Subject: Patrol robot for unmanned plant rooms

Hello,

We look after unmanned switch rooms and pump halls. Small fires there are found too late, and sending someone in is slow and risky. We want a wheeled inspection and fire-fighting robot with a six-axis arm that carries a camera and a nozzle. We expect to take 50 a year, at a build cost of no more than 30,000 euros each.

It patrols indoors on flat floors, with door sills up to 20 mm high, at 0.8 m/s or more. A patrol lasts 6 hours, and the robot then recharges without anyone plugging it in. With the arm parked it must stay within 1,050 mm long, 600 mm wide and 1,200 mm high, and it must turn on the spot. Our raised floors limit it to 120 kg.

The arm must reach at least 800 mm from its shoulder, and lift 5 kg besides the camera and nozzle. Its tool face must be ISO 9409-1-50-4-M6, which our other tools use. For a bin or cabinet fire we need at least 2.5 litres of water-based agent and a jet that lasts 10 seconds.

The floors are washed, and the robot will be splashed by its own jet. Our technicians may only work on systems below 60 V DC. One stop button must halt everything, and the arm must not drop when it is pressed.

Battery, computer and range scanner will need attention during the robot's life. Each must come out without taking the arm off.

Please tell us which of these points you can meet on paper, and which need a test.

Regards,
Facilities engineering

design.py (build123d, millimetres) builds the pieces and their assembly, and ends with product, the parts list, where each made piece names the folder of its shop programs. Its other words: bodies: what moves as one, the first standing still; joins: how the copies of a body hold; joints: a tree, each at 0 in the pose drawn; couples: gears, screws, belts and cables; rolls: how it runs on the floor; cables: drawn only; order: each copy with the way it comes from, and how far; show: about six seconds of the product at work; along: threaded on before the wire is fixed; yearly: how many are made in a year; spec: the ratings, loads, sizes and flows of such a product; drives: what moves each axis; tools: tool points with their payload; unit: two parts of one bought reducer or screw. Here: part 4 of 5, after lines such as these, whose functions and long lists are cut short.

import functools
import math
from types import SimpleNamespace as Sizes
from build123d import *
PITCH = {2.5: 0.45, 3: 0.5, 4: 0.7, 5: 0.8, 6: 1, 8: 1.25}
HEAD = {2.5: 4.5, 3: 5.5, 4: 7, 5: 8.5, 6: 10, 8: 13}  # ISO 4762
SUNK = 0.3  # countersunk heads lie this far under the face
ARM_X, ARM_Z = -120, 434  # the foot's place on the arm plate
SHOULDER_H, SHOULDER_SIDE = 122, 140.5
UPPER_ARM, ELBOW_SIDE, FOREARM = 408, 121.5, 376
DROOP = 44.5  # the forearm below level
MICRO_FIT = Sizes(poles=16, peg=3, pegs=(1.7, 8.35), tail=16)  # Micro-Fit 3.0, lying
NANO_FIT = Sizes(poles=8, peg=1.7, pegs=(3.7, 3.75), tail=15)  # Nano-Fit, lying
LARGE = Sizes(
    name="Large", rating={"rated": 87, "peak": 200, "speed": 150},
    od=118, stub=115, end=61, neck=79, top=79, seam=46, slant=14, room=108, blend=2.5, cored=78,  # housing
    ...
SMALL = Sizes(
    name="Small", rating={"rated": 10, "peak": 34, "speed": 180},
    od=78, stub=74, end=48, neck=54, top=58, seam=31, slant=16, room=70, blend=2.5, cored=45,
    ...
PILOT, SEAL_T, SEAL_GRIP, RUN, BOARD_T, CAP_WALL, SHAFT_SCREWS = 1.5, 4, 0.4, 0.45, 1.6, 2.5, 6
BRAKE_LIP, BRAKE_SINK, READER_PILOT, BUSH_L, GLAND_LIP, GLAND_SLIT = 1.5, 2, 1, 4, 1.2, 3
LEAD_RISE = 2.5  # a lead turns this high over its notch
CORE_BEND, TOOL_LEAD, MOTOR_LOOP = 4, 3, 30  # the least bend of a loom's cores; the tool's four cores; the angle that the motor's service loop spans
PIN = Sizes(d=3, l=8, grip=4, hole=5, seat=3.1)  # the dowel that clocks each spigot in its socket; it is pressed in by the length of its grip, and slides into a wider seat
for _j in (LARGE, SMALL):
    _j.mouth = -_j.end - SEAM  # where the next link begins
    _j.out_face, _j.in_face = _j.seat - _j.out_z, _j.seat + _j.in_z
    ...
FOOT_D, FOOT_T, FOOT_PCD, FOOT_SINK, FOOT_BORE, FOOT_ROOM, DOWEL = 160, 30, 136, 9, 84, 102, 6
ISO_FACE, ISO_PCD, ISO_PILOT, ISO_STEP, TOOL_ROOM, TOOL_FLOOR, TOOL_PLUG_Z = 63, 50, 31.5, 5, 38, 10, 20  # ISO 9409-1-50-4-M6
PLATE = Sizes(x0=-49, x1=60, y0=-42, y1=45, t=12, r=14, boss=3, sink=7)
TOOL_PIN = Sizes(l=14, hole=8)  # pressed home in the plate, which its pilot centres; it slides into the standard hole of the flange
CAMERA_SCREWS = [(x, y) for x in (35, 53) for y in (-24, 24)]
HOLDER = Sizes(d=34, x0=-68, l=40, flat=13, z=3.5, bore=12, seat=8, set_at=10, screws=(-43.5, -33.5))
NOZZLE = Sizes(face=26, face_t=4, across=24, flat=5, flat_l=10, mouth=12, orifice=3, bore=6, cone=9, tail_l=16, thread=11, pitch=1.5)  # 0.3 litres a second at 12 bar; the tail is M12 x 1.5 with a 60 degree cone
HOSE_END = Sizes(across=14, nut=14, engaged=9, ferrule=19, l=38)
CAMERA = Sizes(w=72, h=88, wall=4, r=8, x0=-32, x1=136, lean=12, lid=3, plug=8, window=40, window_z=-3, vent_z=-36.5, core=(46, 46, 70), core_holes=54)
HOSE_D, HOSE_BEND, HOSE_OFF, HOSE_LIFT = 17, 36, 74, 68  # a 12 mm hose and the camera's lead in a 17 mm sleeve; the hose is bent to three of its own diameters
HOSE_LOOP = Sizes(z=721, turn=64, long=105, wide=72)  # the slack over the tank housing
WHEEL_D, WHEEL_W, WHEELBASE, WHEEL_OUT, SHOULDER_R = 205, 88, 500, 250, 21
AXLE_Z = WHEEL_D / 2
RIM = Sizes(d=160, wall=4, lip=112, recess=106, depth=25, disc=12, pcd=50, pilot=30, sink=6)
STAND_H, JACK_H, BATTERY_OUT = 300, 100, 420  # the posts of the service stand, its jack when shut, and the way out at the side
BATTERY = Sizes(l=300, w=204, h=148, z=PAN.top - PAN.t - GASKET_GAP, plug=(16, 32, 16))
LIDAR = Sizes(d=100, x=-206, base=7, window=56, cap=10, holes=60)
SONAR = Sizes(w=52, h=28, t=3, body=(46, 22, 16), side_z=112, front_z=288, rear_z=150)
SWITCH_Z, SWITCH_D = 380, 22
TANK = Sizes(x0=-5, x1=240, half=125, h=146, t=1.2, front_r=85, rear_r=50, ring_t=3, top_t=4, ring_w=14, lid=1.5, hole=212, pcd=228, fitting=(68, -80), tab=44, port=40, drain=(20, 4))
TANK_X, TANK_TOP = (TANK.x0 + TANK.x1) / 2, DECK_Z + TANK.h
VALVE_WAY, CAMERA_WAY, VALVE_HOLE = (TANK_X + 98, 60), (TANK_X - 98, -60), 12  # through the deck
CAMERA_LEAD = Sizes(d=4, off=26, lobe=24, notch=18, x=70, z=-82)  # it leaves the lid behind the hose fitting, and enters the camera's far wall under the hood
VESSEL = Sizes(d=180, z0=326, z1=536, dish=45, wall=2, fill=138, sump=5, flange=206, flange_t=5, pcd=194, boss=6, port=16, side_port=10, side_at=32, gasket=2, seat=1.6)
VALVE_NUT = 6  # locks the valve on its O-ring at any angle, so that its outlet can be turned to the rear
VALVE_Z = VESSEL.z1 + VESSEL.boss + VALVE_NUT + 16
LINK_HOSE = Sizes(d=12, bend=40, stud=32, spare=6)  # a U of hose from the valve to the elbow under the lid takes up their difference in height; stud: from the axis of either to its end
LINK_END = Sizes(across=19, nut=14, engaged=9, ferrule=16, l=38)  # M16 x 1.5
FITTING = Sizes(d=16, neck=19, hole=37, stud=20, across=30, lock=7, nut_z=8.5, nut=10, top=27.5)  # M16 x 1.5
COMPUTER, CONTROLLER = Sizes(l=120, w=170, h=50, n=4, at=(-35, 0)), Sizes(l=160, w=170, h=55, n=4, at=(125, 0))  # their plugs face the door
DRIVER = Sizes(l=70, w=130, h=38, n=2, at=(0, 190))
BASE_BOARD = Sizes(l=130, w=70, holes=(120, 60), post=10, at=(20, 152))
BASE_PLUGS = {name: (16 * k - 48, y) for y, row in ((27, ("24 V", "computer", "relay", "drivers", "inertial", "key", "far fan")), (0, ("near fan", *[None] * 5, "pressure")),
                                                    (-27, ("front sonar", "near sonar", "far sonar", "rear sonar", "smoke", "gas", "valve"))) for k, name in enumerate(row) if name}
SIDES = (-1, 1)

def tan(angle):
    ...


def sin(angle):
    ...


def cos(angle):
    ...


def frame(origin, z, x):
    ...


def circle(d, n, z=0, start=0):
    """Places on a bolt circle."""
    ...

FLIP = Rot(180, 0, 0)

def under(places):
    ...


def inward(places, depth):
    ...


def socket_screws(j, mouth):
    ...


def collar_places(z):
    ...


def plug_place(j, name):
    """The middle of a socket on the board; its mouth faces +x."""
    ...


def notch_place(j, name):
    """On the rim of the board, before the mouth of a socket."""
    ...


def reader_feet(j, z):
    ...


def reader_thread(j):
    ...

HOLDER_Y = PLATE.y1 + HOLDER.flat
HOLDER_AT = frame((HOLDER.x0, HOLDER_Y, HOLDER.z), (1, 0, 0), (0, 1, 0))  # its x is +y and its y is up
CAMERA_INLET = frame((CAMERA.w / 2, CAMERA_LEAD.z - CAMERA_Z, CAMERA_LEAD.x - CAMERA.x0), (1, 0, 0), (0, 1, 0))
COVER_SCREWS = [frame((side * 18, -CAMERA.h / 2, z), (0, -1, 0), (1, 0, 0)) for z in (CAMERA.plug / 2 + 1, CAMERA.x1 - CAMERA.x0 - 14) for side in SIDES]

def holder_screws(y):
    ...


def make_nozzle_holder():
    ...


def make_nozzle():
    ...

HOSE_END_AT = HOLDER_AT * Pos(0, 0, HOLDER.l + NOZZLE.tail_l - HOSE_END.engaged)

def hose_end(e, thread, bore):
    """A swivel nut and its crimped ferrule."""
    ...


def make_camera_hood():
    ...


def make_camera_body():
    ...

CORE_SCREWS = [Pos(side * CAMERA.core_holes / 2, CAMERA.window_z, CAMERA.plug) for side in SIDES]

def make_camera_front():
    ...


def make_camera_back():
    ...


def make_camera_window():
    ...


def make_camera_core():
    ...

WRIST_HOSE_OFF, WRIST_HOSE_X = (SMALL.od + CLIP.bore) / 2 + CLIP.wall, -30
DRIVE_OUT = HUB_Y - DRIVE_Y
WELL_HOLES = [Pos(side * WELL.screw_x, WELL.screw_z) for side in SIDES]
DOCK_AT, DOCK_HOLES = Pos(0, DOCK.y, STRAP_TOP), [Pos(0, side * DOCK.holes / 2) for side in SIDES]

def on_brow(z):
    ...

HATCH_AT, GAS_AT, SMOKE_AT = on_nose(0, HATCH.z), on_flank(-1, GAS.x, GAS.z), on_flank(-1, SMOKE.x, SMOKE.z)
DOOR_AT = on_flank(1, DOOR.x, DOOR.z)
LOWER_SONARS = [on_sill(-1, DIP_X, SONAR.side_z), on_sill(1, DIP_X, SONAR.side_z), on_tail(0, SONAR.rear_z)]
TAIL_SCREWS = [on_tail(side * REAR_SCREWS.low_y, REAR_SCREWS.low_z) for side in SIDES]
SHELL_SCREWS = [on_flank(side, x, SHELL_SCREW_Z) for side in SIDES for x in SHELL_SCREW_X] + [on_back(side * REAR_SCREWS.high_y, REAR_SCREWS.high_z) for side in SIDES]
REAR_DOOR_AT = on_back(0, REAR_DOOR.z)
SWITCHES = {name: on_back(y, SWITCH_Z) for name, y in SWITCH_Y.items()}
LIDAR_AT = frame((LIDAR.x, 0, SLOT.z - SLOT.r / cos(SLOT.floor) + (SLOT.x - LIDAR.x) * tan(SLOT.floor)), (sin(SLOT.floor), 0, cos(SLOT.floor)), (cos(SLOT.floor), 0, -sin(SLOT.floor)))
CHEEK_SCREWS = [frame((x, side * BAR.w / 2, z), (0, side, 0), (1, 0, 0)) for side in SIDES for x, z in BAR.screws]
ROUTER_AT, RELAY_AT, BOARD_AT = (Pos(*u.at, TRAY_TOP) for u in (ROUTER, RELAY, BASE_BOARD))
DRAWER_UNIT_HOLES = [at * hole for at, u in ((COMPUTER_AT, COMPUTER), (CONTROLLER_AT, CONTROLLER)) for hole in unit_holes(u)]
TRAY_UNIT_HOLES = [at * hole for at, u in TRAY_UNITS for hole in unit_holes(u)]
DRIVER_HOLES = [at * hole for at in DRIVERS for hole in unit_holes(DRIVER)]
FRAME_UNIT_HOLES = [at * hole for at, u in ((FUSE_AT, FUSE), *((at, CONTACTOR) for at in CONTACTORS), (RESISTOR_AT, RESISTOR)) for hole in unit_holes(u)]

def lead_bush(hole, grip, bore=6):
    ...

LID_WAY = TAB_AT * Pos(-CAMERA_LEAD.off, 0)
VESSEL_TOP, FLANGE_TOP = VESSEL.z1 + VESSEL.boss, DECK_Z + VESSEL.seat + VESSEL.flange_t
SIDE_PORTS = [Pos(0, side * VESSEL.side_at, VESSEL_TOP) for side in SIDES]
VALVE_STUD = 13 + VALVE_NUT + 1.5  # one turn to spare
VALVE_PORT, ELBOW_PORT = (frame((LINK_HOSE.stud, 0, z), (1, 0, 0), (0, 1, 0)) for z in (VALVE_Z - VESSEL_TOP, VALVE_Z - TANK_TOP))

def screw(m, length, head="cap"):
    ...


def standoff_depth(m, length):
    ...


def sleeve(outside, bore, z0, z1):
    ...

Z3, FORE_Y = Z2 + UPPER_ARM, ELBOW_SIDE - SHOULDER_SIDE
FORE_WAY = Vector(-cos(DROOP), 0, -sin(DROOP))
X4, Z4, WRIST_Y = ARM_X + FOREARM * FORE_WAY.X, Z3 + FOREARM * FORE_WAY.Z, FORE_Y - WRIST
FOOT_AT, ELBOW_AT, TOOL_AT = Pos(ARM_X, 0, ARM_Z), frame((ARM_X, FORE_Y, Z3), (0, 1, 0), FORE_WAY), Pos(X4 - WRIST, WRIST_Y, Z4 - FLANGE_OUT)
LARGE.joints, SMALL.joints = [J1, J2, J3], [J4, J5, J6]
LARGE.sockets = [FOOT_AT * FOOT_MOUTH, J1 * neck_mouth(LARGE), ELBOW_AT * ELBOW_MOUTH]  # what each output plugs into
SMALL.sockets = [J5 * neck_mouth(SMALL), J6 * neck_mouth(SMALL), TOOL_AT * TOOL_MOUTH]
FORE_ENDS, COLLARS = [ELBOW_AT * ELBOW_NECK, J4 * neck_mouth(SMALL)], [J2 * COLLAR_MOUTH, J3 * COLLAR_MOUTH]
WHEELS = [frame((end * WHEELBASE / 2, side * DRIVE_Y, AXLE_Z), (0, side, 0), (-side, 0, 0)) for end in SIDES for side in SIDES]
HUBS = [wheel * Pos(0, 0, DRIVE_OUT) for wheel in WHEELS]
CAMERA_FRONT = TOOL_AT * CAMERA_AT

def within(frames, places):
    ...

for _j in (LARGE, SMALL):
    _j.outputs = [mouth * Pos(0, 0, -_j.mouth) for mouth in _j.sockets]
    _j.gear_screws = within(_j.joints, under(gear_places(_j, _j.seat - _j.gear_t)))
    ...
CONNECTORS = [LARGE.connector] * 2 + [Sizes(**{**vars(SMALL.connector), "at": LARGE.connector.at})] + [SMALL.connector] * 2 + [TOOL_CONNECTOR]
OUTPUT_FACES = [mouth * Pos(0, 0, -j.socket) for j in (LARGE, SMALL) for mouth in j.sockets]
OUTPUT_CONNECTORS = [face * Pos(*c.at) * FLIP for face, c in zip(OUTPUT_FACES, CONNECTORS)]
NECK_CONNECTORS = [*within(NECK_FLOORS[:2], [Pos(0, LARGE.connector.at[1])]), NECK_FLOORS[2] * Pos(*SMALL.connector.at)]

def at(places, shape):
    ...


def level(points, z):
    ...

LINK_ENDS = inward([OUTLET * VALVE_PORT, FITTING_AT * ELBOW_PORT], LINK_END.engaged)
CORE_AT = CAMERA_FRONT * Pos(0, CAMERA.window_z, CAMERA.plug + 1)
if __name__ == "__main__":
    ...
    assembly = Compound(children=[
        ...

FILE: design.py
        *at(within([TOOL_AT], under(circle(ISO_PCD, 4, PLATE.sink - PLATE.t, 45))), screw(6, 16)),  # Tool screw
        TOOL_AT * HOLDER_AT * make_nozzle_holder(),  # Nozzle holder-1
        *at(within([TOOL_AT], holder_screws(HOLDER_Y + HOLDER.seat)), screw(4, 30)),  # Holder screw
        TOOL_AT * HOLDER_AT * make_nozzle(),  # Nozzle-1

        TOOL_AT * HOLDER_AT * frame((NOZZLE.flat + 10, 0, HOLDER.set_at), (1, 0, 0), (0, 1, 0)) * screw(4, 10, "set"),  # Nozzle set screw-1
        TOOL_AT * HOSE_END_AT * hose_end(HOSE_END, HOLDER.bore, NOZZLE.bore),  # Hose end-1
        TOOL_AT * make_camera_hood(),  # Camera hood-1
        *at([CAMERA_FRONT * CAMERA_INLET, Pos(0, 0, TANK_TOP) * LID_WAY], lead_bush(VALVE_HOLE, CAMERA.wall, CAMERA_LEAD.d)),  # Camera bush
        CAMERA_FRONT * make_camera_body(),  # Camera body-1
        *at(within([TOOL_AT], level(CAMERA_SCREWS, -5.5)), screw(4, 12)),  # Camera screw
        CAMERA_FRONT * make_camera_front(),  # Camera front-1
        CAMERA_FRONT * Pos(0, CAMERA.window_z, -CAMERA.lid) * make_camera_window(),  # Camera window-1
        CORE_AT * make_camera_core(),  # Camera core-1
        *at(inward(within([CAMERA_FRONT], CORE_SCREWS), -4), screw(3, 8)),  # Core screw
        CAMERA_FRONT * make_camera_back(),  # Camera back-1
        *at(inward(within([CAMERA_FRONT], COVER_SCREWS[2:]), CAMERA.wall + 0.3), sleeve(4, 3, -6, 0)),  # Camera insert
        *at(inward(within([CAMERA_FRONT], COVER_SCREWS), SUNK), screw(3, 8, "sunk")),  # Cover screw
    ])


# ======== Names of the copies ========
HOUSINGS = ["Base housing-1", "Arm housing-1", "Arm housing-2", "Wrist housing-1", "Wrist housing-2", "Wrist housing-3"]
AXES = ["base turn", "shoulder", "elbow", "wrist 1", "wrist 2", "wrist 3"]
LINKS = ["chassis", "shoulder link", "upper arm", "forearm", "wrist link 1", "wrist link 2", "tool"]
HOUSED_IN, DRIVEN = [LINKS[k] for k in (1, 2, 2, 3, 4, 5)], [LINKS[k] for k in (0, 1, 3, 4, 5, 6)]
MODULES = LARGE.joints + SMALL.joints
FROM_STRAIGHT = [0, 0, 90 + DROOP, DROOP, 90, 0]
WHEEL_NAMES = [f"{end} {side} wheel" for end in ("front", "rear") for side in ("near", "far")]
ODD_ONES = {"Large band-1": "Foot band-1", "Large band-2": "Large band-1", "Large band-3": "Large band-2",  # the lowest band is black
            "Large centre grommet-3": "Elbow grommet-1"}  # the wrists' loom is thinner
FORE_PLUGS = ["Forearm root-1", "Forearm end-1"]
ON_OUTPUT = ["Large joint connector-1", "Large joint connector-2", "Small joint connector-1", "Small joint connector-2", "Small joint connector-3", "Tool connector-1"]
IN_NECK = {1: "Large joint connector-3", 2: "Large joint connector-4", 3: "Small joint connector-4"}  # by axis
TRIMS = [f"{side} {end}" for side in ("Near", "Far") for end in ("front", "rear")]
WELLS = [f"{side} {end}" for end in ("front", "rear") for side in ("Near", "Far")]  # in the order of the wheels


def copies(name, count=1, batch=0):
    return [f"{name}-{batch * count + k + 1}" for k in range(count)]


def size_of(axis):
    return LARGE if axis < 3 else SMALL


def of(axis, *names):
    """The copies in the module of one axis; 6 and 7 stand for the forearm's ends."""
    j = size_of(axis)
    counts = {"winding": 2, "radial screw": j.radial_n, "reducer screw": j.gear_n, "output screw": j.out_n, "shaft screw": SHAFT_SCREWS, "carrier screw": 4, "brake screw": 3, "reader screw": 3,
              "board standoff": 4, "cap standoff": 4, "cap screw": 4}
    found = [copy for name in names for copy in copies(f"{j.name} {name}", counts.get(name, 1), axis if axis < 3 else axis - 3)]
    return [ODD_ONES.get(copy, copy) for copy in found]


def xyz(point):
    return [round(value, 4) + 0.0 for value in Vector(point)]


def axis_of(place, way=1):
    return xyz(Plane(place).z_dir * way)


# ======== Pieces ========
def made(material, finish, *names):
    return {name: {"folder": name.lower().replace(" ", "_"), "material": material, "finish": finish} for name in names}


def standard(size, *names, finish="blackened steel"):
    return {name: {"bought": size, "finish": finish} for name in names}


def bought(name, finish, grams, threads=(), material=None):
    return {"bought": name, "finish": finish, "grams": grams, **({"threads": list(threads)} if threads else {}), **({"material": material} if material else {})}


def threads(places, d, depth, male=False, pitch=None):
    return [{"male": male, "d": d, "pitch": pitch or PITCH[d], "from": xyz(place.position), "to": xyz((place * Pos(0, 0, -depth)).position)} for place in places]


def bought_standoff(m, length, stud):
    both = threads([Pos()], m, stud, male=True) + threads([Pos(0, 0, length)], m, standoff_depth(m, length))
    return bought(f"hexagon standoff M{m} x {length}, male and female", "zinc steel", round(0.006 * HEAD[m] ** 2 * length, 1), both, "steel")


def bought_grommet(hole, loom):
    return bought(f"slit strain-relief grommet for a {hole} mm hole and a {loom} mm loom", "black rubber", round(0.004 * hole**2, 1), material="rubber EPDM")


def bought_connector(poles, amps, grams):
    return bought(f"keyed and latching in-line plug and socket, {poles} poles, {amps} A a contact, in an adhesive clip", "black plastic", grams)


def module_pieces(j, gear, motor, brake, bearing, band_colour, grams):
    s = j.name
    reducer = f"hollow high-torque strain wave reducer unit, {gear}, {j.ratio}:1, flange {j.gear}, with crossed-roller output bearing"
    encoder = f"dual magnetic ring encoder {j.ring} mm, 20 bit, 3.3 V"
    return {
        **made("PA12", "#2a2a2c plastic", f"{s} cap"), **made("foam", "black rubber", f"{s} gasket"), **made("rubber EPDM", band_colour, f"{s} band"),
        **made(ALUMINIUM, "aluminium", f"{s} output flange", f"{s} centre tube", f"{s} carrier"), **made("steel C45", "steel", f"{s} motor shaft"),
        **made("FR4", "green", f"{s} drive board"),
        f"{s} circular spline": bought(reducer, "steel", grams[0]),
        f"{s} flexspline": bought(reducer, "steel", grams[1], threads(under(circle(j.out_pcd, j.out_n, j.out_face)), j.m, 2 * j.m)),
        f"{s} wave generator": bought(reducer, "steel", grams[2], threads(circle(j.in_pcd, SHAFT_SCREWS, j.in_face, 30), j.small_m, 8)),
        f"{s} stator": bought(f"stator of frameless servo motor {motor}", "steel", grams[3]),
        f"{s} winding": bought(f"stator of frameless servo motor {motor}", "copper", grams[4]),
        f"{s} rotor": bought(f"magnet rotor of frameless servo motor {motor}", "nickel", grams[5]),
        f"{s} brake": bought(f"hollow spring-applied brake {brake}", "blackened steel", grams[6], threads(reader_feet(j, j.brake_z + j.brake_t - READER_PILOT), j.small_m, reader_thread(j) - READER_PILOT)),
        f"{s} brake disc": bought(f"hollow spring-applied brake {brake}", "steel", grams[7]),
        f"{s} motor encoder ring": bought(f"motor ring of {encoder}, with hub for a {j.ring_seat} mm seat", "blackened steel", grams[8]),
        f"{s} output encoder ring": bought(f"output ring of {encoder}", "blackened steel", 4),
        f"{s} encoder reader": bought(f"read head of {encoder}, on an aluminium frame", "aluminium", 12, material=ALUMINIUM),
        f"{s} tube bush": bought(f"dry sleeve bearing {j.tube_seat} x {j.tube_seat + 2} x {BUSH_L}, PTFE-lined", "brass", 1),
        f"{s} centre grommet": bought_grommet(j.eye, j.cable), f"{s} neck grommet": bought_grommet(j.gland, j.cable),
        **standard(f"ISO2338 {PIN.d}x{PIN.l}", f"{s} joint dowel", finish="steel"), **standard(f"ISO4762 M{j.small_m}x{j.reader_l}", f"{s} reader screw"),
        f"{s} lip seal": bought(f"rotary lip seal, machined to size, {j.spigot} x {j.gear + 0.6}, NBR", "black rubber", 5, material="rubber NBR"),
        f"{s} cable guard": bought(f"silicone sleeve bush for a {j.guard} mm hole", "black rubber", 0.2, material="silicone"),
        f"{s} lead sleeve": bought(f"silicone sleeving {j.lead_d} mm", "black rubber", 0.2, material="silicone"),
        **standard(f"BEARING {bearing}", f"{s} bearing outer", f"{s} bearing inner", finish="steel"),
        **standard(f"ISO10642 M{j.radial_m}x{j.radial_l}", f"{s} radial screw"), **standard(f"ISO4762 M{j.m}x{j.gear_l}", f"{s} reducer screw"),
        **standard(f"ISO4762 M{j.m}x{j.out_l}", f"{s} output screw"), **standard(f"ISO4762 M{j.small_m}x{j.in_l}", f"{s} shaft screw"),
        **standard(f"ISO4762 M{j.small_m}x{j.carrier_l}", f"{s} carrier screw"), **standard(f"ISO4762 M{j.small_m}x{j.brake_l}", f"{s} brake screw"),
        **standard(f"ISO4762 M{j.small_m}x{j.cap_l}", f"{s} cap screw", finish="stainless steel"),
        f"{s} board standoff": bought_standoff(j.small_m, j.post, j.stud), f"{s} cap standoff": bought_standoff(j.small_m, j.top_post, j.stud),
    }


ALUMINIUM, SHEET, STEEL, STAINLESS = "aluminium 6061-T6", "aluminium 5052-H32", "mild steel S235", "stainless steel 304"
WHITE, BLACK, SILVER, BLUE = "#f1f1f1 paint", "#232325 paint", "#b9bcc6 paint", "#7f9fd0 paint"
WHEEL_DRIVE = "planetary servo wheel drive 48 V 250 W, 0.8 N m at 3000 rpm, 35:1, with brake and encoder"
LIDAR_NAME, GAS_NAME = "16-line lidar, 12 V 8 W, IP67", "four-gas detector, 24 V 3 W, RS-485"
HOSE_NAME = "swivel nut {} and ferrule of a textile-braided polyurethane hose 8 x 12, 20 bar, least bend radius 30"
VESSEL_NAME = "stored-pressure vessel 4.3 litres, 12 bar, tested at 30, with 3 litres of water-based agent"
STOP_NAME = "emergency stop button 22 mm, two NC contacts, 24 V 2 A"

PIECES = {
    **made(STEEL, BLACK, "Long beam", "Cross member", "Post", "Post pad", "Pan leg", "Tray leg", "Drive plate", "Battery case", "Case rail", "Battery strap", "Belly pan", "Front bar", "Bar rib", "Bar shim"),
    **made(ALUMINIUM, "aluminium", "Jack pad", "Forearm root"), **made("rubber EPDM", "black rubber", "Vessel gasket"),
    **made(SHEET, "aluminium", "Tray", "Drawer", "Lidar bracket", "Lidar plate", "Liner tab", "Hatch frame", "Door frame"), **made(SHEET, SILVER, "Hatch", "Door", "Rear door", "Deck cover"), **made(SHEET, WHITE, "Camera hood"),
    **made("ABS", SILVER, "Lower shell", "Upper shell"), **made("PA12", SILVER, "Near liner", "Far liner", "Fan cowl"),
    **made("PA12", BLUE, *(f"{trim} {kind} trim" for trim in TRIMS for kind in ("waist", "deck"))),
    **made("PA12", "#2a2a2c plastic", "Shell boss", "Drawer rail", "Bar bracket", "Elbow hose clip", "Wrist hose clip", *(f"{trim} wheel well" for trim in TRIMS)), **made("PA12", WHITE, "Camera back"),
    **made("rubber NR", "#2b2b2b rubber", "Tyre"), **made("foam", "black rubber", "Hatch gasket", "Door gasket", "Rear door gasket", "Case gasket", "Deck gasket", "Lidar gasket", "Battery pad"),
    **made(STAINLESS, "stainless steel", "Tank wall", "Tank floor ring", "Tank top ring", "Tank lid"), **made("stainless steel 303", "stainless steel", "Nozzle"),
    **made("aluminium A356", WHITE, "Base housing", "Arm housing", "Wrist housing", "Elbow"),
    **made(ALUMINIUM, WHITE, "Upper arm tube", "Forearm tube", "Camera body", "Camera front"), **made(ALUMINIUM, "aluminium", "Arm plate", "Forearm end"),
    **made(ALUMINIUM, BLACK, "Rim", "Foot", "Collar", "Tool flange", "Tool plate", "Nozzle holder"),
    **made("FR4", "green", "Base board"), "Foot band": {"folder": "large_band", "material": "rubber EPDM", "finish": "black rubber"},
    **module_pieces(LARGE, "size 25, 87 N m rated, 140 mean, 217 peak", "85 x 18, 48 V, 1.6 N m at 10 A continuous, 14 A peak", "2 N m, 48 V 9 W", 6805, "#dedfe1 rubber", (800, 480, 125, 310, 60, 150, 290, 40, 25)),
    **module_pieces(SMALL, "size 14, 10 N m rated, 14 mean, 36 peak", "52 x 8, 48 V, 0.27 N m at 1.7 A, 3 A peak", "0.4 N m, 48 V 5 W", 6802, "black rubber", (290, 150, 60, 55, 16, 38, 110, 14, 12)),
    "Wheel drive": bought(WHEEL_DRIVE, "black paint", 2100),
    "Wheel hub": bought(WHEEL_DRIVE, "steel", 450, threads(circle(RIM.pcd, 6, DRIVE_OUT, 30), 5, 8.5)),
    "Battery": bought("LiFePO4 battery 48 V 30 Ah, 15 cells, 54.75 V full, 60 A, 120 A for 5 s, with protection board, thermistor and a blind-mate plug for power, charging and wake", "#27425f plastic", 13000),
    "Battery dock": bought("floating blind-mate socket 58 V, 2 x 75 A, 2 x 20 A and signal contacts", "black plastic", 70, threads(under(DOCK_HOLES), 4, 8)),
    "Main fuse": bought("fuse block 58 V: 60 A main, 30 A arm, 2 x 20 A wheel drivers, 10 A electronics, 3 A control", "black plastic", 90),
    "Contactor": bought("DC safety contactor 48 V 80 A, coil 24 V, with mirror contact and precharge", "black plastic", 260),
    "Brake resistor": bought("brake chopper with resistor and thermal cut-out, on at 57 V, 200 W in pulses", "aluminium", 260),
    "Inertial sensor": bought("inertial sensor, 5 V, CAN", "#b02a22 paint", 45),
    "Wheel driver": bought("two-axis servo driver 48 V, 2 x 15 A peak, CAN, with two-channel safe torque off, brake outputs on a supply of their own, and a wired brake release input", BLACK, 480),
    "Computer": bought("fanless industrial computer, 12 V 40 W", BLACK, 1300),
    "Arm controller": bought("arm controller 48 V 30 A, 55 A peak, with 24 V logic input, CAN, powered single-pair Ethernet, a 24 V tool output limited to 0.7 A, and inputs for a joint selector", "aluminium", 1600),
    "Router": bought("5G and Wi-Fi router with Ethernet switch, 12 V 6 W", "dark grey paint", 190),
    "Safety relay": bought("two-channel safety relay, 24 V, with monitored reset, contactor feedback, five NO safety contacts and one NC, 60 V 3 A, and a status output", "#d9b310 plastic", 280),
    "Converter 24 V": bought("DC converter 48 V to 24 V, 6 A", "aluminium", 280),
    "Converter 12 V": bought("DC converter 48 V to 12 V, 10 A", "aluminium", 280),
    "Grommet": bought("cable grommet for a 34 mm hole in 4 mm sheet", "black rubber", 4, material="rubber EPDM"),
    "Lead bush": bought("two-lead sleeve grommet for a 12 mm hole", "black rubber", 2, material="rubber EPDM"),
    "Service bush": bought("short sleeve grommet for a 12 mm hole", "black rubber", 1, material="rubber EPDM"),
    "Deck bush": bought("long slit grommet for a 12 mm hole and a 4 mm cable", "black rubber", 3, material="rubber EPDM"),
    "Camera bush": bought("slit grommet for a 12 mm hole and a 4 mm cable", "black rubber", 1, material="rubber EPDM"),
    "Well seal": bought("sealing collar for a 64 mm column in a 70 mm hole", "black rubber", 4, material="rubber EPDM"),
    "Case spacer": bought("spacer sleeve 5.5 x 10 x 2", "zinc steel", 0.9, material="steel"), "Rear door spacer": bought("spacer sleeve 4.2 x 7 x 2", "aluminium", 0.1, material=ALUMINIUM),
    "Charge bush": bought("sleeve grommet for a 12 mm hole", "black rubber", 1, material="rubber EPDM"),
    "Panel spacer": bought("spacer sleeve 3.2 x 6 x 2", "aluminium", 0.1, material=ALUMINIUM),
    "Fan": bought("fan 60 x 25, 24 V 2 W", "black plastic", 60),
    "Lidar base": bought(LIDAR_NAME, "dark grey paint", 300, threads(under([Pos(0, side * LIDAR.holes / 2, -LIDAR.base) for side in SIDES]), 4, LIDAR.base - 1)),
    "Lidar window": bought(LIDAR_NAME, "#0b3f66 plastic", 420), "Lidar cap": bought(LIDAR_NAME, "dark grey paint", 110),
    "Sonar": bought("ultrasonic range sensor, 5 V", "#2a2a2c plastic", 25),
    "Gas detector": bought(GAS_NAME, "white plastic", 320), "Gas detector gland": bought(GAS_NAME, "black plastic", 6),
    "Smoke detector": bought("smoke detector, 24 V 1 W, RS-485", "white plastic", 70),
    "Emergency stop": bought(STOP_NAME, "#c0281e plastic", 60, threads([Pos()], SWITCH_D, 14, True, 1)),
    "Key switch": bought("key switch 22 mm, two NO contacts, 58 V 2 A", "chrome", 60, threads([Pos()], SWITCH_D, 14, True, 1)),
    "Reset button": bought("push button 22 mm, one NO contact, 24 V 2 A, IP65", "#2f62b0 plastic", 35, threads([Pos()], SWITCH_D, 14, True, 1)),
    "Wheel release button": bought("hold-to-run push button 22 mm, two NO contacts, 58 V 3 A, IP65", "black plastic", 40, threads([Pos()], SWITCH_D, 14, True, 1)),
    "Arm release switch": bought("spring-return key switch 22 mm, two NO contacts, 58 V 3 A, IP65", "chrome", 60, threads([Pos()], SWITCH_D, 14, True, 1)),
    "Joint selector": bought("six-position selector switch 22 mm, 24 V, IP65", "black plastic", 45, threads([Pos()], SWITCH_D, 14, True, 1)),
    "Elbow grommet": bought_grommet(LARGE.eye, SMALL.cable),
    "Large joint connector": bought_connector(MICRO_FIT.poles, 8.5, 10), "Small joint connector": bought_connector(NANO_FIT.poles, 6.5, 4), "Tool connector": bought_connector(4, 6.5, 2),
    "Sensor nut": bought("bonding nut M3 on a 14 mm plate", "stainless steel", 1.5, threads([FLIP], 3, 3.5), STAINLESS),
    "Vent plug": bought("membrane vent plug for an 11 mm hole", "black rubber", 1, material="rubber EPDM"),
    "Foot seal": bought("sealing collar for a 160 mm column in a 165 mm hole", "black rubber", 8, material="rubber EPDM"),
    "Sight plug": bought("clear blanking grommet for a 40 mm hole", "clear", 3, material="silicone"),
    "Filter mat": bought("water-repellent air filter mat G3, 50 x 136 x 8", "dark grey plastic", 2, material="foam"),
    "Valve lock nut": bought("lock nut M16 x 1.5 with washer and O-ring, ISO 6149-3", "brass", 12, threads([FLIP], VESSEL.port, VALVE_NUT, False, 1.5)),
    "Switch nut": bought("panel nut M22 x 1", "black plastic", 3, threads([Pos(0, 0, 5)], SWITCH_D, 5, False, 1)),
    "Charging contact": bought("spring charging contact, 58 V 15 A", "brass", 14),
    "Agent": bought(VESSEL_NAME, "#9cc4dd plastic", 3000),
    "Agent vessel": bought(VESSEL_NAME, "#b5231b paint", 2500, threads([Pos(0, 0, VESSEL_TOP)], VESSEL.port, 14, False, 1.5) + threads(SIDE_PORTS, VESSEL.side_port, 10, False, 1), STAINLESS),
    "Agent valve": bought("solenoid valve, closed at rest, 24 V 8 W, 16 bar, with dip tube and adjustable stud, outlet M16 x 1.5", "brass", 370,
                          threads([Pos(0, 0, VALVE_STUD - 13)], VESSEL.port, VALVE_STUD, True, 1.5) + threads([VALVE_PORT], FITTING.d, LINK_END.nut, True, 1.5)),
    "Pressure gauge": bought("pressure gauge 25 bar with transmitter, 5 V, 0.5 to 4.5 V out, M10 x 1 with O-ring", "stainless steel", 50, threads([Pos()], VESSEL.side_port, 9, True, 1)),
    "Relief valve": bought("fill and relief valve, 16 bar, M10 x 1 with O-ring", "brass", 45, threads([Pos()], VESSEL.side_port, 9, True, 1)),
    "Bulkhead elbow": bought("bulkhead elbow, both ends M16 x 1.5", "stainless steel", 100,
                             threads([Pos(0, 0, FITTING.stud)], FITTING.d, FITTING.stud, True, 1.5) + threads([ELBOW_PORT], FITTING.d, LINK_END.nut, True, 1.5), STAINLESS),
    "Link hose end": bought(HOSE_NAME.format("M16 x 1.5"), "stainless steel", 45, threads([FLIP], FITTING.d, LINK_END.engaged, False, 1.5), STAINLESS),
    "Bulkhead nut": bought("bulkhead nut M16 x 1.5", "chrome", 27, threads([FLIP], FITTING.d, FITTING.lock, False, 1.5), STAINLESS),
    "Hose nut": bought(HOSE_NAME.format("M16 x 1.5"), "chrome", 65, threads([FLIP], FITTING.d, FITTING.stud - FITTING.nut_z, False, 1.5), STAINLESS),
    "Hose end": bought(HOSE_NAME.format("M12 x 1.5"), "blackened steel", 40, threads([FLIP], HOLDER.bore, HOSE_END.engaged, False, NOZZLE.pitch), STAINLESS),
    "Service socket": bought("Ethernet service socket with dust plug", "black plastic", 35),
    "Tool socket": bought("tool socket M8, 4 poles, 30 V 3 A, for 24 V and CAN, with cap", "black plastic", 8, threads([Pos()], 8, 8, True, 1)),
    "Camera core": bought("visible and thermal camera module with infrared lamps, 24 V 6 W, powered over its single-pair Ethernet, IP67", BLACK, 260),
    "Camera window": bought("zinc sulphide window 40 x 2, clear to light and to heat", "clear", 10, material="glass"),
    "Base board standoff": bought_standoff(3, BASE_BOARD.post, 6),
    **standard("ISO4762 M3x6", "Base board screw"), **standard("ISO4762 M3x8", "Core screw"), **standard("ISO4762 M3x20", "Socket screw"),
    **standard("ISO4762 M4x8", "Unit screw", "Rail screw", "Lidar screw", "Lidar plate screw", "Lidar bracket screw", "Frame unit screw", "Fan screw"),
    **standard("ISO4762 M4x10", "Driver screw"), **standard("ISO4762 M4x12", "Tank screw", "Camera screw"), **standard("ISO4762 M4x30", "Holder screw"),
    **standard("ISO4762 M5x10", "Drive screw"), **standard("ISO4762 M5x12", "Wheel screw"),
    **standard("ISO4762 M5x20", "Vessel screw"), **standard("ISO4762 M5x20", "Collar screw", finish="stainless steel"),
    **standard("ISO4762 M6x16", "Tool screw"), **standard("ISO4762 M8x16", "Arm plate screw"), **standard("ISO4762 M8x35", "Foot screw"),
    **standard("ISO7380 M4x8", "Shell screw", "Dock screw", "Drawer screw"), **standard("ISO7380 M4x12", "Rear door screw"), **standard("ISO7380 M4x10", "Cheek screw", "Tail screw", "Boss screw"), **standard("ISO7380 M4x20", "Well screw"),
    **standard("ISO7380 M5x16", "Lug screw", "Pan screw", "Case screw"), **standard("ISO4032 M5", "Lug nut"), **standard("ISO4032 M4", "Pan nut"), **standard("ISO7380 M5x12", "Tray screw"),
    **standard("ISO7380 M3x8", "Panel screw", "Liner screw", finish="stainless steel"), **standard("ISO7380 M3x10", "Sensor screw", finish="stainless steel"),
    **standard("ISO7380 M4x6", "Lid screw", finish="stainless steel"), **standard("ISO10642 M3x8", "Cover screw", finish="stainless steel"),
    **standard("ISO10642 M4x10", "Deck screw", finish="stainless steel"), **standard("ISO4026 M4x10", "Nozzle set screw"),
    **standard("ISO7380 M6x16", "Rib screw"), **standard("ISO4032 M6", "Rib nut"),
    **standard("ISO2338 3x8", "Link dowel", finish="steel"), **standard("ISO2338 3x14", "Collar pin", finish="steel"), **standard("ISO2338 3x6", "Forearm pin", finish="steel"),
    **standard("ISO2338 6x16", "Foot dowel", finish="steel"), **standard(f"ISO2338 {DOWEL}x{TOOL_PIN.l}", "Tool dowel", finish="steel"),
    **standard("INSERT M3x6", "Camera insert", finish="brass"), **standard("INSERT M4x8", "Boss insert", "Bracket insert", finish="brass"),
}

# ======== Bodies and joins ========
FIXED_SIDE = ("cap", "gasket", "carrier", "drive board", "circular spline", "stator", "winding", "bearing outer", "brake", "encoder reader", "lip seal", "lead sleeve",
              "reducer screw", "carrier screw", "brake screw", "reader screw", "tube bush", "centre grommet", "neck grommet", "board standoff", "cap standoff", "cap screw")
OUTPUT_SIDE = ("flexspline", "output flange", "joint dowel", "centre tube", "cable guard", "output encoder ring", "output screw", "radial screw", "band")
ROTOR_SIDE = ("wave generator", "motor shaft", "rotor", "bearing inner", "brake disc", "motor encoder ring", "shaft screw")

BODIES = {
    "chassis": ["Foot-1"], "shoulder link": [],
    "upper arm": [*copies("Collar", 2), *copies("Collar screw", 16), *copies("Link dowel", 2), *copies("Collar pin", 2), "Upper arm tube-1", "Elbow hose clip-1"],
    "forearm": ["Elbow-1", *FORE_PLUGS, *copies("Link dowel", 2, 1), *copies("Forearm pin", 2), "Forearm tube-1", *of(6, "band", "radial screw"), *of(7, "band", "radial screw")],
    "wrist link 1": ["Wrist hose clip-1"], "wrist link 2": [],
    "tool": ["Tool flange-1", "Tool socket-1", "Tool plate-1", "Tool dowel-1", *copies("Tool screw", 4), "Nozzle holder-1", *copies("Holder screw", 2), "Nozzle-1", "Nozzle set screw-1", "Hose end-1",
             "Camera hood-1", "Camera bush-1", "Camera body-1", *copies("Camera screw", 4), "Camera front-1", "Camera window-1", "Camera core-1", *copies("Core screw", 2), "Camera back-1",
             *copies("Camera insert", 2), *copies("Cover screw", 4)],
    **{name: [*copies("Wheel hub", 1, k), *copies("Rim", 1, k), *copies("Tyre", 1, k), *copies("Wheel screw", 6, k)] for k, name in enumerate(WHEEL_NAMES)},
    **{f"{name} rotor": of(k, *ROTOR_SIDE) for k, name in enumerate(AXES)},
}
JOINS = [
    *([copy, beam, "weld"] for copy in [*copies("Cross member", 4), "Battery strap-1"] for beam in copies("Long beam", 2)),
    *([f"{name}-{k + 1}", f"Long beam-{k % 2 + 1}", "weld"] for name, count in (("Post", 4), ("Drive plate", 4), ("Pan leg", 8), ("Tray leg", 6)) for k in range(count)),
    *([f"Post pad-{k}", f"Post-{k}", "weld"] for k in range(1, 5)), *([f"Tyre-{k}", f"Rim-{k}", "glue"] for k in range(1, 5)),
    *([copy, "Belly pan-1", "weld"] for copy in copies("Lug nut", 2) + copies("Pan nut", 6) + copies("Rib nut", 2)), *([copy, "Tray-1", "snap"] for copy in copies("Grommet", 4)),
    ["Tank floor ring-1", "Tank wall-1", "weld"], ["Tank top ring-1", "Tank wall-1", "weld"], *([copy, "Battery strap-1", "glue"] for copy in ("Inertial sensor-1", "Battery pad-1")),
    *([copy, "Bar rib-1", "weld"] for copy in ("Front bar-1", "Bar shim-1")), *([copy, "Belly pan-1", "glue"] for copy in copies("Filter mat", 2)),
    *([copy, "Tank lid-1", "snap"] for copy in copies("Sight plug", 2)), ["Vent plug-1", "Upper shell-1", "press"], ["Foot seal-1", "Deck cover-1", "press"],
    ["Agent-1", "Agent vessel-1", "rests"],
    *([copy, "Battery case-1", "weld"] for copy in copies("Case rail", 2)), ["Case gasket-1", "Battery case-1", "glue"], ["Lidar gasket-1", "Lidar plate-1", "glue"],
    *([f"Well seal-{k + 1}", f"{trim} wheel well-1", "press"] for k, trim in enumerate(WELLS)), *([copy, "Rear door-1", "glue"] for copy in ("Fan cowl-1", "Rear door gasket-1")),
    *([copy, "Lower shell-1", "glue"] for copy in [*copies("Shell boss", 4), "Hatch frame-1", *copies("Sonar", 3)]),
    *([copy, "Upper shell-1", "glue"] for copy in ["Sonar-4", "Door frame-1", "Near liner-1", "Liner tab-1", *copies("Sensor nut", 4),
                                                     *(f"{trim} {kind} trim-1" for trim in TRIMS for kind in ("waist", "deck"))]),
    # Inserts are knurled, and melted in with a hot iron
    *([f"Boss insert-{k}", f"Shell boss-{k}", "press"] for k in range(1, 5)), *([copy, "Bar bracket-1", "press"] for copy in copies("Bracket insert", 4)),
    *([copy, "Camera back-1", "press"] for copy in copies("Camera insert", 2)),
    # Dowels are m6 in reamed holes, drawn at their nominal size, and lie captive between two blind holes.
    # The tool's is h8, to slide in the flange's H7 hole, and its hole in the plate is reamed to 5.97
    *([copy, "Arm plate-1", "press"] for copy in copies("Foot dowel", 2)), ["Tool dowel-1", "Tool plate-1", "press"],
    *([copy, "Arm plate-1", "press"] for copy in ("Lead bush-1", "Deck bush-1", "Service bush-1")), ["Camera bush-1", "Camera body-1", "press"], ["Camera bush-2", "Tank top ring-1", "press"],
    *([copy, "Belly pan-1", "press"] for copy in copies("Charge bush", 2)), *([copy, "Bar bracket-1", "glue"] for copy in copies("Charging contact", 2)),
    *([copy, "Upper arm tube-1", "glue"] for copy in copies("Collar", 2)), *([copy, "Forearm tube-1", "glue"] for copy in FORE_PLUGS),
    *([pin, copy, "press"] for pins in (copies("Link dowel", 4), copies("Collar pin", 2) + copies("Forearm pin", 2)) for pin, copy in zip(pins, copies("Collar", 2) + FORE_PLUGS)),
    ["Elbow hose clip-1", HOUSINGS[2], "glue"], ["Wrist hose clip-1", HOUSINGS[4], "glue"], ["Camera window-1", "Camera front-1", "glue"],
]
for _k, _housing in enumerate(HOUSINGS):
    BODIES[HOUSED_IN[_k]] += [_housing, *of(_k, *FIXED_SIDE)]
    BODIES[DRIVEN[_k]] += [*of(_k, *OUTPUT_SIDE), ON_OUTPUT[_k]]
    JOINS += [[ON_OUTPUT[_k], *of(_k, "output flange"), "glue"], [*of(_k, "stator"), _housing, "glue"], [*of(_k, "lip seal"), _housing, "press"], [*of(_k, "bearing inner", "motor shaft"), "press"], [*of(_k, "lead sleeve", "carrier"), "press"],
              [*of(_k, "tube bush", "encoder reader"), "press"], [*of(_k, "joint dowel", "output flange"), "press"], *([*of(_k, f"{where} grommet", "drive board"), "snap"] for where in ("centre", "neck")),
              *([*of(_k, *pair), "glue"] for pair in (("bearing outer", "carrier"), ("rotor", "motor shaft"), ("motor encoder ring", "motor shaft"), ("centre tube", "output flange"),
                                                      ("cable guard", "output flange"), ("output encoder ring", "centre tube")))]
for _k, _connector in IN_NECK.items():
    BODIES[HOUSED_IN[_k]].append(_connector)
    JOINS.append([_connector, HOUSINGS[_k], "glue"])


# ======== Order of assembly ========
def put(names, way=None, travel=60):
    names = [names] if isinstance(names, str) else names
    return {"put": names, "from": xyz(way), "travel": travel} if way else {"put": names}


def each(names, places, travel=40):
    """Copies that go in along their own axes, those of one direction in one step."""
    steps = {}
    for name, place in zip(names, places):
        steps.setdefault(tuple(axis_of(place)), []).append(name)
    return [put(batch, way, travel) for way, batch in steps.items()]


def group(name, *steps):
    return {"group": name, "steps": list(steps)}


def module_steps(k):
    """A module leaves the bench wired and tested, with its two short looms ending in the connectors at its faces."""
    top, bottom, name = axis_of(MODULES[k]), axis_of(MODULES[k], -1), AXES[k]
    return [
        group(f"{name} gear", put(of(k, "circular spline", "flexspline", "wave generator")), put(of(k, "motor shaft"), top), put(of(k, "shaft screw"), top),
              put(of(k, "rotor"), top), put(of(k, "bearing inner", "bearing outer"), top)),
        group(f"{name} flange", put(of(k, "output flange")), put(of(k, "centre tube"), top), put(of(k, "cable guard", "joint dowel"), bottom)),
        group(f"{name} reader", put(of(k, "encoder reader")), put(of(k, "tube bush"), top)),
        group(f"{name} board", put(of(k, "drive board")), put(of(k, "centre grommet", "neck grommet"), top, 20)),
        group(f"{name} module", put(HOUSINGS[k]), put(of(k, "stator", "winding"), bottom, 100), put(f"@{name} gear", bottom, 130), put(of(k, "reducer screw"), bottom),
              put(of(k, "carrier"), top), put(of(k, "carrier screw"), top), put(of(k, "lead sleeve"), top), put(of(k, "brake", "brake disc"), top), put(of(k, "brake screw"), top), put(of(k, "lip seal"), bottom),
              put(f"@{name} flange", bottom, 150), put(of(k, "output screw"), bottom), put(of(k, "motor encoder ring"), top), put(of(k, "output encoder ring"), top),
              put(f"@{name} reader", top), put(of(k, "reader screw"), top), put(of(k, "board standoff"), top), put(f"@{name} board", top), put(of(k, "cap standoff"), top),
              put(ON_OUTPUT[k], bottom, 20), *([put(IN_NECK[k], Plane(MODULES[k]).x_dir, 30)] if k in IN_NECK else [])),
    ]


def cap_steps(k):
    """The caps go on last, when the arm has been tested."""
    return [put(of(k, piece), axis_of(MODULES[k])) for piece in ("gasket", "cap", "cap screw")]


def radial_steps(k):
    j, mouth = size_of(k), (LARGE.bands + SMALL.bands)[k]
    return [*each(of(k, "radial screw"), socket_screws(j, mouth), 20), {"put": of(k, "band"), "in_place": "wound"}]  # a closed rubber ring: it waits on the neck, and is stretched over the screws


def panel_steps(name, place, k):
    return [put(names, axis_of(place)) for names in (f"{name} gasket-1", copies("Panel spacer", 6, k), f"{name}-1", copies("Panel screw", 6, k))]


def collar_steps(k):
    """Each screw comes in beside the tube, and then along it."""
    along = Plane(COLLARS[k]).z_dir
    return [{"put": [name], "path": [xyz(along * 40), xyz((COLLARS[k] * place).position - COLLARS[k].position)]} for name, place in zip(copies("Collar screw", 8, k), collar_places(0))]


ABOVE, BELOW, NEAR, FAR, AHEAD, BEHIND = (0, 0, 1), (0, 0, -1), (0, -1, 0), (0, 1, 0), (-1, 0, 0), (1, 0, 0)
NOSE, TAIL, FLANK = axis_of(HATCH_AT), axis_of(REAR_DOOR_AT), axis_of(DOOR_AT)
BATTERY_DROP = STAND_H - JACK_H - 5  # on the service stand, a scissor jack lowers the battery until its plug passes under the sill
ORDER = [
    put("Long beam-1"), put(copies("Cross member", 4), FAR), put("Long beam-2", FAR), put(copies("Post", 4), ABOVE), put(copies("Post pad", 4), ABOVE),
    *each(copies("Drive plate", 4), WHEELS), put(copies("Pan leg", 8), BELOW), put(copies("Tray leg", 6), ABOVE), put("Battery strap-1", ABOVE), put("Battery pad-1", BELOW),
    put("Battery dock-1", ABOVE), put(copies("Dock screw", 2), BELOW),
    *(put([f"Wheel drive-{k + 1}", f"Wheel hub-{k + 1}"], axis_of(wheel), 140) for k, wheel in enumerate(WHEELS)),
    *each(copies("Drive screw", 16), [wheel for wheel in WHEELS for _ in range(4)]),
    put(["Inertial sensor-1", "Main fuse-1", *copies("Contactor", 2), "Brake resistor-1"], ABOVE), put(copies("Frame unit screw", len(FRAME_UNIT_HOLES)), ABOVE),
    group("pan", put("Belly pan-1"), put(copies("Lug nut", 2), axis_of(HATCH_AT, -1), 20), *each(copies("Pan nut", 6), under(DRIVER_HOLES + TAIL_SCREWS), 20),
          put(copies("Rib nut", 2), ABOVE, 20), put(copies("Filter mat", 2), ABOVE), put(copies("Wheel driver", 2), ABOVE), put(copies("Driver screw", 4), ABOVE)),
    put("@pan", BELOW, 120), put(copies("Jack pad", 4), BELOW), put(copies("Pan screw", 4), BELOW),
    group("tray", put("Tray-1"), put(copies("Grommet", 4), ABOVE, 20), put(copies("Drawer rail", 2), ABOVE), put(copies("Rail screw", 6), ABOVE)),
    put("@tray", ABOVE, 200), put(copies("Tray screw", 6), ABOVE),
    put(["Router-1", "Safety relay-1", "Converter 24 V-1", "Converter 12 V-1"], ABOVE, 200), put(copies("Unit screw", len(TRAY_UNIT_HOLES)), ABOVE),
    put(copies("Base board standoff", 4), ABOVE), put("Base board-1", ABOVE), put(copies("Base board screw", 4), ABOVE), put("Lidar bracket-1", ABOVE, 150), put(copies("Lidar bracket screw", 4), ABOVE),
    *(group(f"boss {k}", put(f"Shell boss-{k}"), put(f"Boss insert-{k}", BELOW)) for k in range(1, 5)),
    group("lower shell", put("Lower shell-1"), *(put(f"@boss {k}", BELOW) for k in range(1, 5)), put("Hatch frame-1", axis_of(HATCH_AT, -1)), *each(copies("Sonar", 3), LOWER_SONARS)),
    put("@lower shell", ABOVE, 400), put(copies("Boss screw", 4), BELOW), *each(copies("Tail screw", 2), TAIL_SCREWS),
    put(copies("Charge bush", 2), axis_of(HATCH_AT, -1), 15), *panel_steps("Hatch", HATCH_AT, 0),
    *(put(f"{trim} wheel well-1", NEAR if "Near" in trim else FAR, 120) for trim in TRIMS), *each(copies("Well screw", 8), within(WHEELS, WELL_HOLES)), *each(copies("Well seal", 4), WHEELS, 70),
    group("bracket", put("Bar bracket-1"), *each(copies("Bracket insert", 4), CHEEK_SCREWS), put(copies("Charging contact", 2), AHEAD)),
    put("@bracket", NOSE), put(copies("Lug screw", 2), NOSE),
    group("bar", put("Front bar-1"), put("Bar rib-1", BEHIND), put("Bar shim-1", ABOVE)), put("@bar", BELOW, 70), put(copies("Rib screw", 2), BELOW), *each(copies("Cheek screw", 4), CHEEK_SCREWS, 15),

    group("upper shell", put("Upper shell-1"), put(["Door frame-1", "Liner tab-1"], axis_of(DOOR_AT, -1)), put("Sonar-4", axis_of(on_brow(SONAR.front_z))),
          put([*copies("Sensor nut", 4), "Vent plug-1"], axis_of(GAS_AT, -1), 20), put(["Gas detector-1", "Gas detector gland-1"], axis_of(GAS_AT)), put("Smoke detector-1", axis_of(GAS_AT)),
          put(copies("Sensor screw", 4), axis_of(GAS_AT)), put(["Emergency stop-1", "Key switch-1", "Reset button-1", "Wheel release button-1", "Arm release switch-1", "Joint selector-1"], TAIL),
          put(copies("Switch nut", len(SWITCHES)), axis_of(REAR_DOOR_AT, -1)), put("Near liner-1", NEAR, 240),
          *(put(f"{trim} waist trim-1", NEAR if "Near" in trim else FAR, 260) for trim in TRIMS)),
    put("@upper shell", ABOVE, 300), *each(copies("Shell screw", 6), SHELL_SCREWS),
    group("arm plate", put("Arm plate-1"), put("Service bush-1", BELOW)),
    put("@arm plate", ABOVE), put(copies("Arm plate screw", 4), ABOVE), *(put(f"{trim} deck trim-1", ABOVE) for trim in TRIMS),
    put("Deck gasket-1", ABOVE), put("Deck cover-1", ABOVE), put(copies("Deck screw", 6), ABOVE), put("Foot seal-1", ABOVE),
    *(step for k, hub in enumerate(HUBS) for step in (group(f"wheel {k + 1}", put(f"Rim-{k + 1}"), put(f"Tyre-{k + 1}", axis_of(hub), 100)), put(f"@wheel {k + 1}", axis_of(hub), 110),
                                                     put(copies("Wheel screw", 6, k), axis_of(hub)))),
    put(copies("Foot dowel", 2), ABOVE), put("Foot-1", ABOVE), put(copies("Foot screw", 4), ABOVE), put("Service socket-1", ABOVE), put(copies("Socket screw", 2), ABOVE),
    *(step for k in range(6) for step in module_steps(k)),
    group("upper arm tube", put("Upper arm tube-1"), put("Collar-1", BELOW), put("Collar-2", ABOVE), put(copies("Collar pin", 2), FAR), put("Link dowel-1", BELOW), put("Link dowel-2", ABOVE)),
    group("forearm tube", put("Forearm tube-1"), put(FORE_PLUGS[0], -FORE_WAY), put(FORE_PLUGS[1], FORE_WAY), put(copies("Forearm pin", 2), FAR),
          put("Link dowel-3", -FORE_WAY), put("Link dowel-4", FORE_WAY)),
    # Each joint's connector is plugged just before the joint is closed. The two ready-made extensions are led through elbow and tubes as these are put on, while their far ends are open.
    group("arm", put("@base turn module"), put("@shoulder module", NEAR), *radial_steps(1), put("@upper arm tube", ABOVE), *collar_steps(0),
          put("@elbow module", ABOVE), *collar_steps(1), put("Elbow-1", FAR), *radial_steps(2),
          put("@forearm tube", FORE_WAY), *radial_steps(6), put("@wrist 1 module", FORE_WAY), *radial_steps(7),
          put("@wrist 2 module", NEAR), *radial_steps(3), put("@wrist 3 module", AHEAD), *radial_steps(4),
          put("Elbow hose clip-1", BEHIND), put("Wrist hose clip-1", NEAR)),
    put("@arm", ABOVE), *radial_steps(0), put("Vessel gasket-1", ABOVE),
    put(["Agent vessel-1", "Agent-1"], ABOVE, 140),  # the agent is filled in last, through the fill valve under its sight plug
    group("valve", put("Agent valve-1"), put("Valve lock nut-1", BELOW, 230)),
    put(copies("Vessel screw", 4), ABOVE), put("@valve", ABOVE, 230), put(["Pressure gauge-1", "Relief valve-1"], ABOVE),
    group("tank housing", put("Tank wall-1"), put("Tank floor ring-1", BELOW), put("Tank top ring-1", ABOVE), {"put": ["Bulkhead elbow-1"], "path": [[0, 0, -30], [50, 80, 0], [0, 0, 80]]},
          put("Bulkhead nut-1", ABOVE), put("Camera bush-2", ABOVE, 20)),
    put("@tank housing", ABOVE, 180), put(copies("Tank screw", 4), ABOVE), put(["Lead bush-1", "Deck bush-1"], ABOVE, 30), {"put": copies("Link hose end", 2), "path": [[20, 0, 0], [0, 0, 60]]},
    put("Tank lid-1", ABOVE), put(copies("Lid screw", 8), ABOVE), put(copies("Sight plug", 2), ABOVE), put("Hose nut-1", ABOVE),
    group("nozzle", put("Tool plate-1"), put("Tool dowel-1", ABOVE), put("Nozzle holder-1", FAR), put(copies("Holder screw", 2), FAR), put("Nozzle-1", AHEAD, 80), put("Nozzle set screw-1", FAR)),
    group("camera front", put("Camera front-1"), put("Camera window-1", AHEAD), put("Camera core-1", BEHIND), put(copies("Core screw", 2), BEHIND, 90)),
    group("camera back", put("Camera back-1"), put(copies("Camera insert", 2), BELOW)),
    group("camera", put("Camera body-1"), put("@camera front", AHEAD, 100), put("@camera back", BEHIND), put(copies("Cover screw", 4), BELOW), put("Camera hood-1", ABOVE),
          put("Camera bush-1", FAR, 20)),
    group("tool", put("Tool flange-1"), put("Tool socket-1", AHEAD), put("@nozzle", BELOW), put(copies("Tool screw", 4), BELOW), put("@camera", BELOW), put(copies("Camera screw", 4), ABOVE)),
    put("@tool", BELOW, 30), *radial_steps(5), put("Hose end-1", BEHIND, 15), *(step for k in range(6) for step in cap_steps(k)),
    # Lidar, drawer and battery go into the finished robot, and come out the same way
    group("lidar", put("Lidar plate-1"), put(["Lidar base-1", "Lidar window-1", "Lidar cap-1"], axis_of(LIDAR_AT)), put(copies("Lidar screw", 2), axis_of(LIDAR_AT, -1), 15), put("Lidar gasket-1", axis_of(LIDAR_AT), 90)),
    put("@lidar", FAR, 280), put(copies("Lidar plate screw", 2), FAR, 170), put("Far liner-1", FAR, 240), put(copies("Liner screw", 2), FLANK),
    group("drawer", put("Drawer-1"), put(["Computer-1", "Arm controller-1"], ABOVE), put(copies("Unit screw", len(TRAY_UNIT_HOLES + DRAWER_UNIT_HOLES))[len(TRAY_UNIT_HOLES):], ABOVE),
          put(copies("Fan", 2), axis_of(REAR_DOOR_AT, -1), 20), put(copies("Fan screw", 4), axis_of(REAR_DOOR_AT, -1), 35),
          put("Rear door gasket-1", TAIL), put(copies("Rear door spacer", 4), TAIL), put("Rear door-1", TAIL), put(copies("Drawer screw", 4), TAIL), put("Fan cowl-1", TAIL)),
    put("@drawer", BEHIND, 400), put(copies("Rear door screw", 4), TAIL), *panel_steps("Door", DOOR_AT, 1),
    group("battery", put("Battery case-1"), put(copies("Case rail", 2), ABOVE), put("Case gasket-1", ABOVE), put(copies("Case spacer", 4), ABOVE), put("Battery-1", ABOVE)),
    {"put": ["@battery"], "path": [[0, 0, -BATTERY_DROP], [0, -BATTERY_OUT, 0]]}, put(copies("Case screw", 4), BELOW),
]


# ======== Cables ========
def cable(d, *corners, finish="black rubber", bend=3):
    """From corner to corner, bent at each to so many diameters; a corner is a point on the chassis, or a body, a point and, if it has its own, a radius."""
    corners = [corner if isinstance(corner[0], str) else (LINKS[0], corner) for corner in corners]
    bodies, points, radii = zip(*((body, Vector(point), (*radius, bend * d)[0]) for body, point, *radius in corners))
    legs = [b - a for a, b in zip(points, points[1:])]
    ways = [leg.normalized() for leg in legs]
    through = [[bodies[0], xyz(points[0]), xyz(ways[0])]]
    for k in range(1, len(legs)):
        cut = min(radii[k] * tan(ways[k - 1].get_angle(ways[k]) / 2), *(legs[n].length * (0.98 if n in (0, len(legs) - 1) else 0.49) for n in (k - 1, k)))
        through += [[bodies[k], xyz(points[k] - ways[k - 1] * cut), xyz(ways[k - 1])], [bodies[k], xyz(points[k] + ways[k] * cut), xyz(ways[k])]]
    return {"d": d, "finish": finish, "through": [*through, [bodies[-1], xyz(points[-1]), xyz(ways[-1])]]}


def on(place, x=0, y=0, z=0):
    return tuple((place * Pos(x, y, z)).position)


def inside(k, *points):
    return [(HOUSED_IN[k], on(MODULES[k], *point[:3]), *point[3:]) for point in points]


def from_plug(k, name, x):
    """On top of a drive board, the loose cores fan in from a plug to the grommet at x."""
    j = size_of(k)
    kind = j.plugs[name][0]
    mouth = on(plug_place(j, name), kind.tail, 0, j.board_z + (j.plug_h - 1 if kind.pegs else BOARD_T + kind.h))
    return inside(k, mouth, (x, 0, j.board_z + j.loom_h + BOARD_T, 0.9 * j.cable))


def tight(body, place, *points):
    """Corners that loose cores turn in little room."""
    return [(body, on(place, *point), CORE_BEND) for point in points]


def lead_in(c):
    """From the middle of an in-line connector to the corner where its cores turn."""
    return c.l / 2 + 0.45 * c.h


def into_connector(body, place, c, end):
    return tight(body, place, (end * lead_in(c), 0, c.h / 2), (end * c.l / 2, 0, c.h / 2))


def centre_loom(k):
    """From a drive board through its centre tube to the connector on its output flange; the elbow's feeds the wrists, and the last one the tool socket."""
    c, name = CONNECTORS[k], {2: "wrists", 5: "tool"}.get(k, "centre")
    return cable((LARGE.cable, LARGE.cable, SMALL.cable, SMALL.cable, SMALL.cable, TOOL_LEAD)[k], *from_plug(k, name, 0), *tight(DRIVEN[k], OUTPUT_FACES[k], (0, 0, 2 - c.h), (c.at[0] - lead_in(c), 0, 2 - c.h)),
                 *into_connector(DRIVEN[k], OUTPUT_CONNECTORS[k], c, -1))


def neck_loom(k):
    """From a drive board through its neck: to the connector there, or, with slack round the pocket, to that on the next output flange."""
    j, body = size_of(k), HOUSED_IN[k]
    c, x = j.connector, j.way[1] + j.cable / 2 + 0.4
    way = from_plug(k, "neck", j.gland_x) + inside(k, (j.gland_x, 0, j.board_z - 7), (x, 0, j.brake_z + 2))
    if k in IN_NECK:
        place = NECK_CONNECTORS[k - 1]
        turn = (MODULES[k].inverse() * place * Pos(lead_in(c), -c.at[1], c.h / 2)).position
        return cable(j.cable, *way, *tight(body, MODULES[k], (x, 0, turn.Z), tuple(turn)), *into_connector(body, place, c, 1))
    onward, z, far = {0: 1, 4: 3, 5: 4}[k], -c.h / 2, j.cable - j.pocket.w / 2
    low, high = (c.at[0] + end * lead_in(c) for end in SIDES)
    return cable(j.cable, *way, *tight(body, MODULES[k], (x, 0, j.cable)), *tight(body, OUTPUT_FACES[onward], (j.cable, far / 2.2, z), (low, far / 2.2, z), (low, far, z), (high, far, z)),
                 *into_connector(body, OUTPUT_CONNECTORS[onward], c, 1))


def service_loop(k, name, start_z, finish):
    """From the read head or the brake, down beside the brake and up through a notch to a socket on top of the drive board: the plug can be drawn 20 mm clear."""
    j = size_of(k)
    kind, (start, span), notch = j.plugs[name][0], j.leads[name], (notch_place(j, name) * Pos(-0.1 * j.notch, 0)).position
    way = notch.normalized().rotate(Axis.Z, span)
    first, beside, low, high, top = way * start, way * (j.brake / 2 + 3), j.brake_z + 7, j.board_z - 3.5, j.board_z + BOARD_T + kind.h
    corners = [(first.X, first.Y, start_z), (first.X, first.Y, high), (beside.X, beside.Y, high), (beside.X, beside.Y, low), (notch.X, notch.Y, low), (notch.X, notch.Y, j.board_z + BOARD_T + LEAD_RISE)]
    return cable(2, *inside(k, *corners, on(plug_place(j, name), kind.tail / 2, 0, top)), finish=finish)


def module_leads(k):
    """The motor's leads have a loop too: they are plugged under the rim of the board while it is held 30 mm clear."""
    j = size_of(k)
    out, plug = Vector(-(j.brake + j.room) / 4, 0), j.board_z - j.motor_plug
    far, low, high = out.rotate(Axis.Z, -MOTOR_LOOP), j.brake_z + 4, plug - 2.5
    corners = [(-j.lead_r, 0, j.stack_z + j.stack + j.winding), (-j.lead_r, 0, low), (out.X, 0, low), (far.X, far.Y, low), (far.X, far.Y, high), (out.X, 0, high), (j.motor_x, 0, high), (j.motor_x, 0, plug)]
    phases = [Vector(j.lead_d / 4.5, 0).rotate(Axis.Z, turn) for turn in (0, 120, 240)]
    return [*(cable(round(j.lead_d / 3, 1), *inside(k, *(tuple(Vector(corner) + off) for corner in corners)), finish="#c9601c rubber") for off in phases),
            service_loop(k, "brake", j.brake_z + j.brake_t, "#b5231b rubber"), service_loop(k, "encoders", j.reader_z + BOARD_T, "grey rubber")]


def from_board(plug, z, *corners, d=3):
    """Up from a plug of the base board to the level z, and on."""
    x, y, top = on(BOARD_AT, *BASE_PLUGS[plug], BASE_BOARD.post + BOARD_T + 6)
    return cable(d, (x, y, top), (x, y, z), *corners, finish="grey rubber")


def behind(place, depth=SONAR.body[2], lead=14):
    """The last two corners of a lead that enters a sensor from behind."""
    return on(place, z=-depth - lead), on(place, z=-depth)


def wheel_cable(end, side):
    x, z = end * (BATTERY.l / 2 + 17), AXLE_Z - 12
    return cable(6, (end * (WHEELBASE / 2 - 24), side * 36, z), (x, side * 36, z), (x, side * 152, z), (end * 115, side * 152, z), (end * 115, side * 190, z), (end * DRIVER.w / 2, side * 190, z))


def hose_way():
    """The corners of the hose and its sleeve. It slides in its two eyes, and draws what the joints need from the loop over the tank housing."""
    top, over, side = TANK_TOP + FITTING.top, Vector(-sin(DROOP), 0, cos(DROOP)) * HOSE_LIFT, WRIST_Y - WRIST_HOSE_OFF
    x, nozzle = X4 + WRIST_HOSE_X, on(TOOL_AT * HOSE_END_AT, z=HOSE_END.l)
    forearm = [tuple(Vector(ARM_X, FORE_Y, Z3) + FORE_WAY * along + over) for along in (-HOSE_LIFT * tan(DROOP / 2), FOREARM - 12)]
    loop, way = HOSE_LOOP, Vector(cos(HOSE_LOOP.turn), sin(HOSE_LOOP.turn))
    out = Vector(*TANK.fitting, loop.z) + way * loop.long
    across = out + way.rotate(Axis.Z, -90) * loop.wide
    back = across - way * ((across.Y + SHOULDER_SIDE) / way.Y)
    corners = [*((LINKS[0], point) for point in ((*TANK.fitting, top), (*TANK.fitting, loop.z), tuple(out), tuple(across), tuple(back))),
               (LINKS[2], (ARM_X + HOSE_OFF, -SHOULDER_SIDE, loop.z)), (LINKS[2], (ARM_X + HOSE_OFF, -SHOULDER_SIDE, Z3 + HOSE_LIFT)),
               (LINKS[3], forearm[0]), (LINKS[3], forearm[1]), (LINKS[4], (x, side, Z4 + 52)), (LINKS[4], (x, side, nozzle[2])),
               (LINKS[6], (x, nozzle[1], nozzle[2])), (LINKS[6], nozzle)]
    return [(*corner, HOSE_BEND) for corner in corners]


def link_hose():
    (x, y0, z), (x1, y1, _) = (on(end, z=LINK_END.l) for end in LINK_ENDS)
    turn = x + LINK_HOSE.spare + LINK_HOSE.bend
    return cable(LINK_HOSE.d, (x, y0, z), (turn, y0, z), (turn, y1, z), (x1, y1, z), bend=LINK_HOSE.bend / LINK_HOSE.d)


def camera_lead():
    """One shielded pair, with no plug between its ends: up through the tank housing, beside the hose in its sleeve, and into the camera."""
    c, (x, y, _), under_lid, over_nut = CAMERA_LEAD, on(LID_WAY), VALVE_Z - 8, TANK_TOP + FITTING.top
    return cable(c.d, *from_drawer(100, 312), (100, LANE, 345), (CAMERA_WAY[0] - 10, LANE, 345), (*CAMERA_WAY, 380), (*CAMERA_WAY, under_lid), (x, y, under_lid), (x, y, over_nut - 4), (*TANK.fitting, over_nut + 16),
                 *hose_way()[1:-1], *((LINKS[6], on(TOOL_AT, *point)) for point in ((26, HOLDER_Y, HOLDER.z), (26, HOLDER_Y, c.z), (c.x, HOLDER_Y, c.z), (c.x, 0, c.z), (CAMERA.x0 + CAMERA.plug + 1 + CAMERA.core[2], 0, c.z + 8))), finish=DATA)


def from_drawer(x, z):
    """The first two corners of a lead that is plugged into the computer or the arm controller, toward the side door."""
    return (x, CONTROLLER.w / 2, z), (x, LANE, z)


def from_switch(name, x=0, y=0):
    return on(SWITCHES[name], x, y, -38), on(SWITCHES[name], x, y, -50)
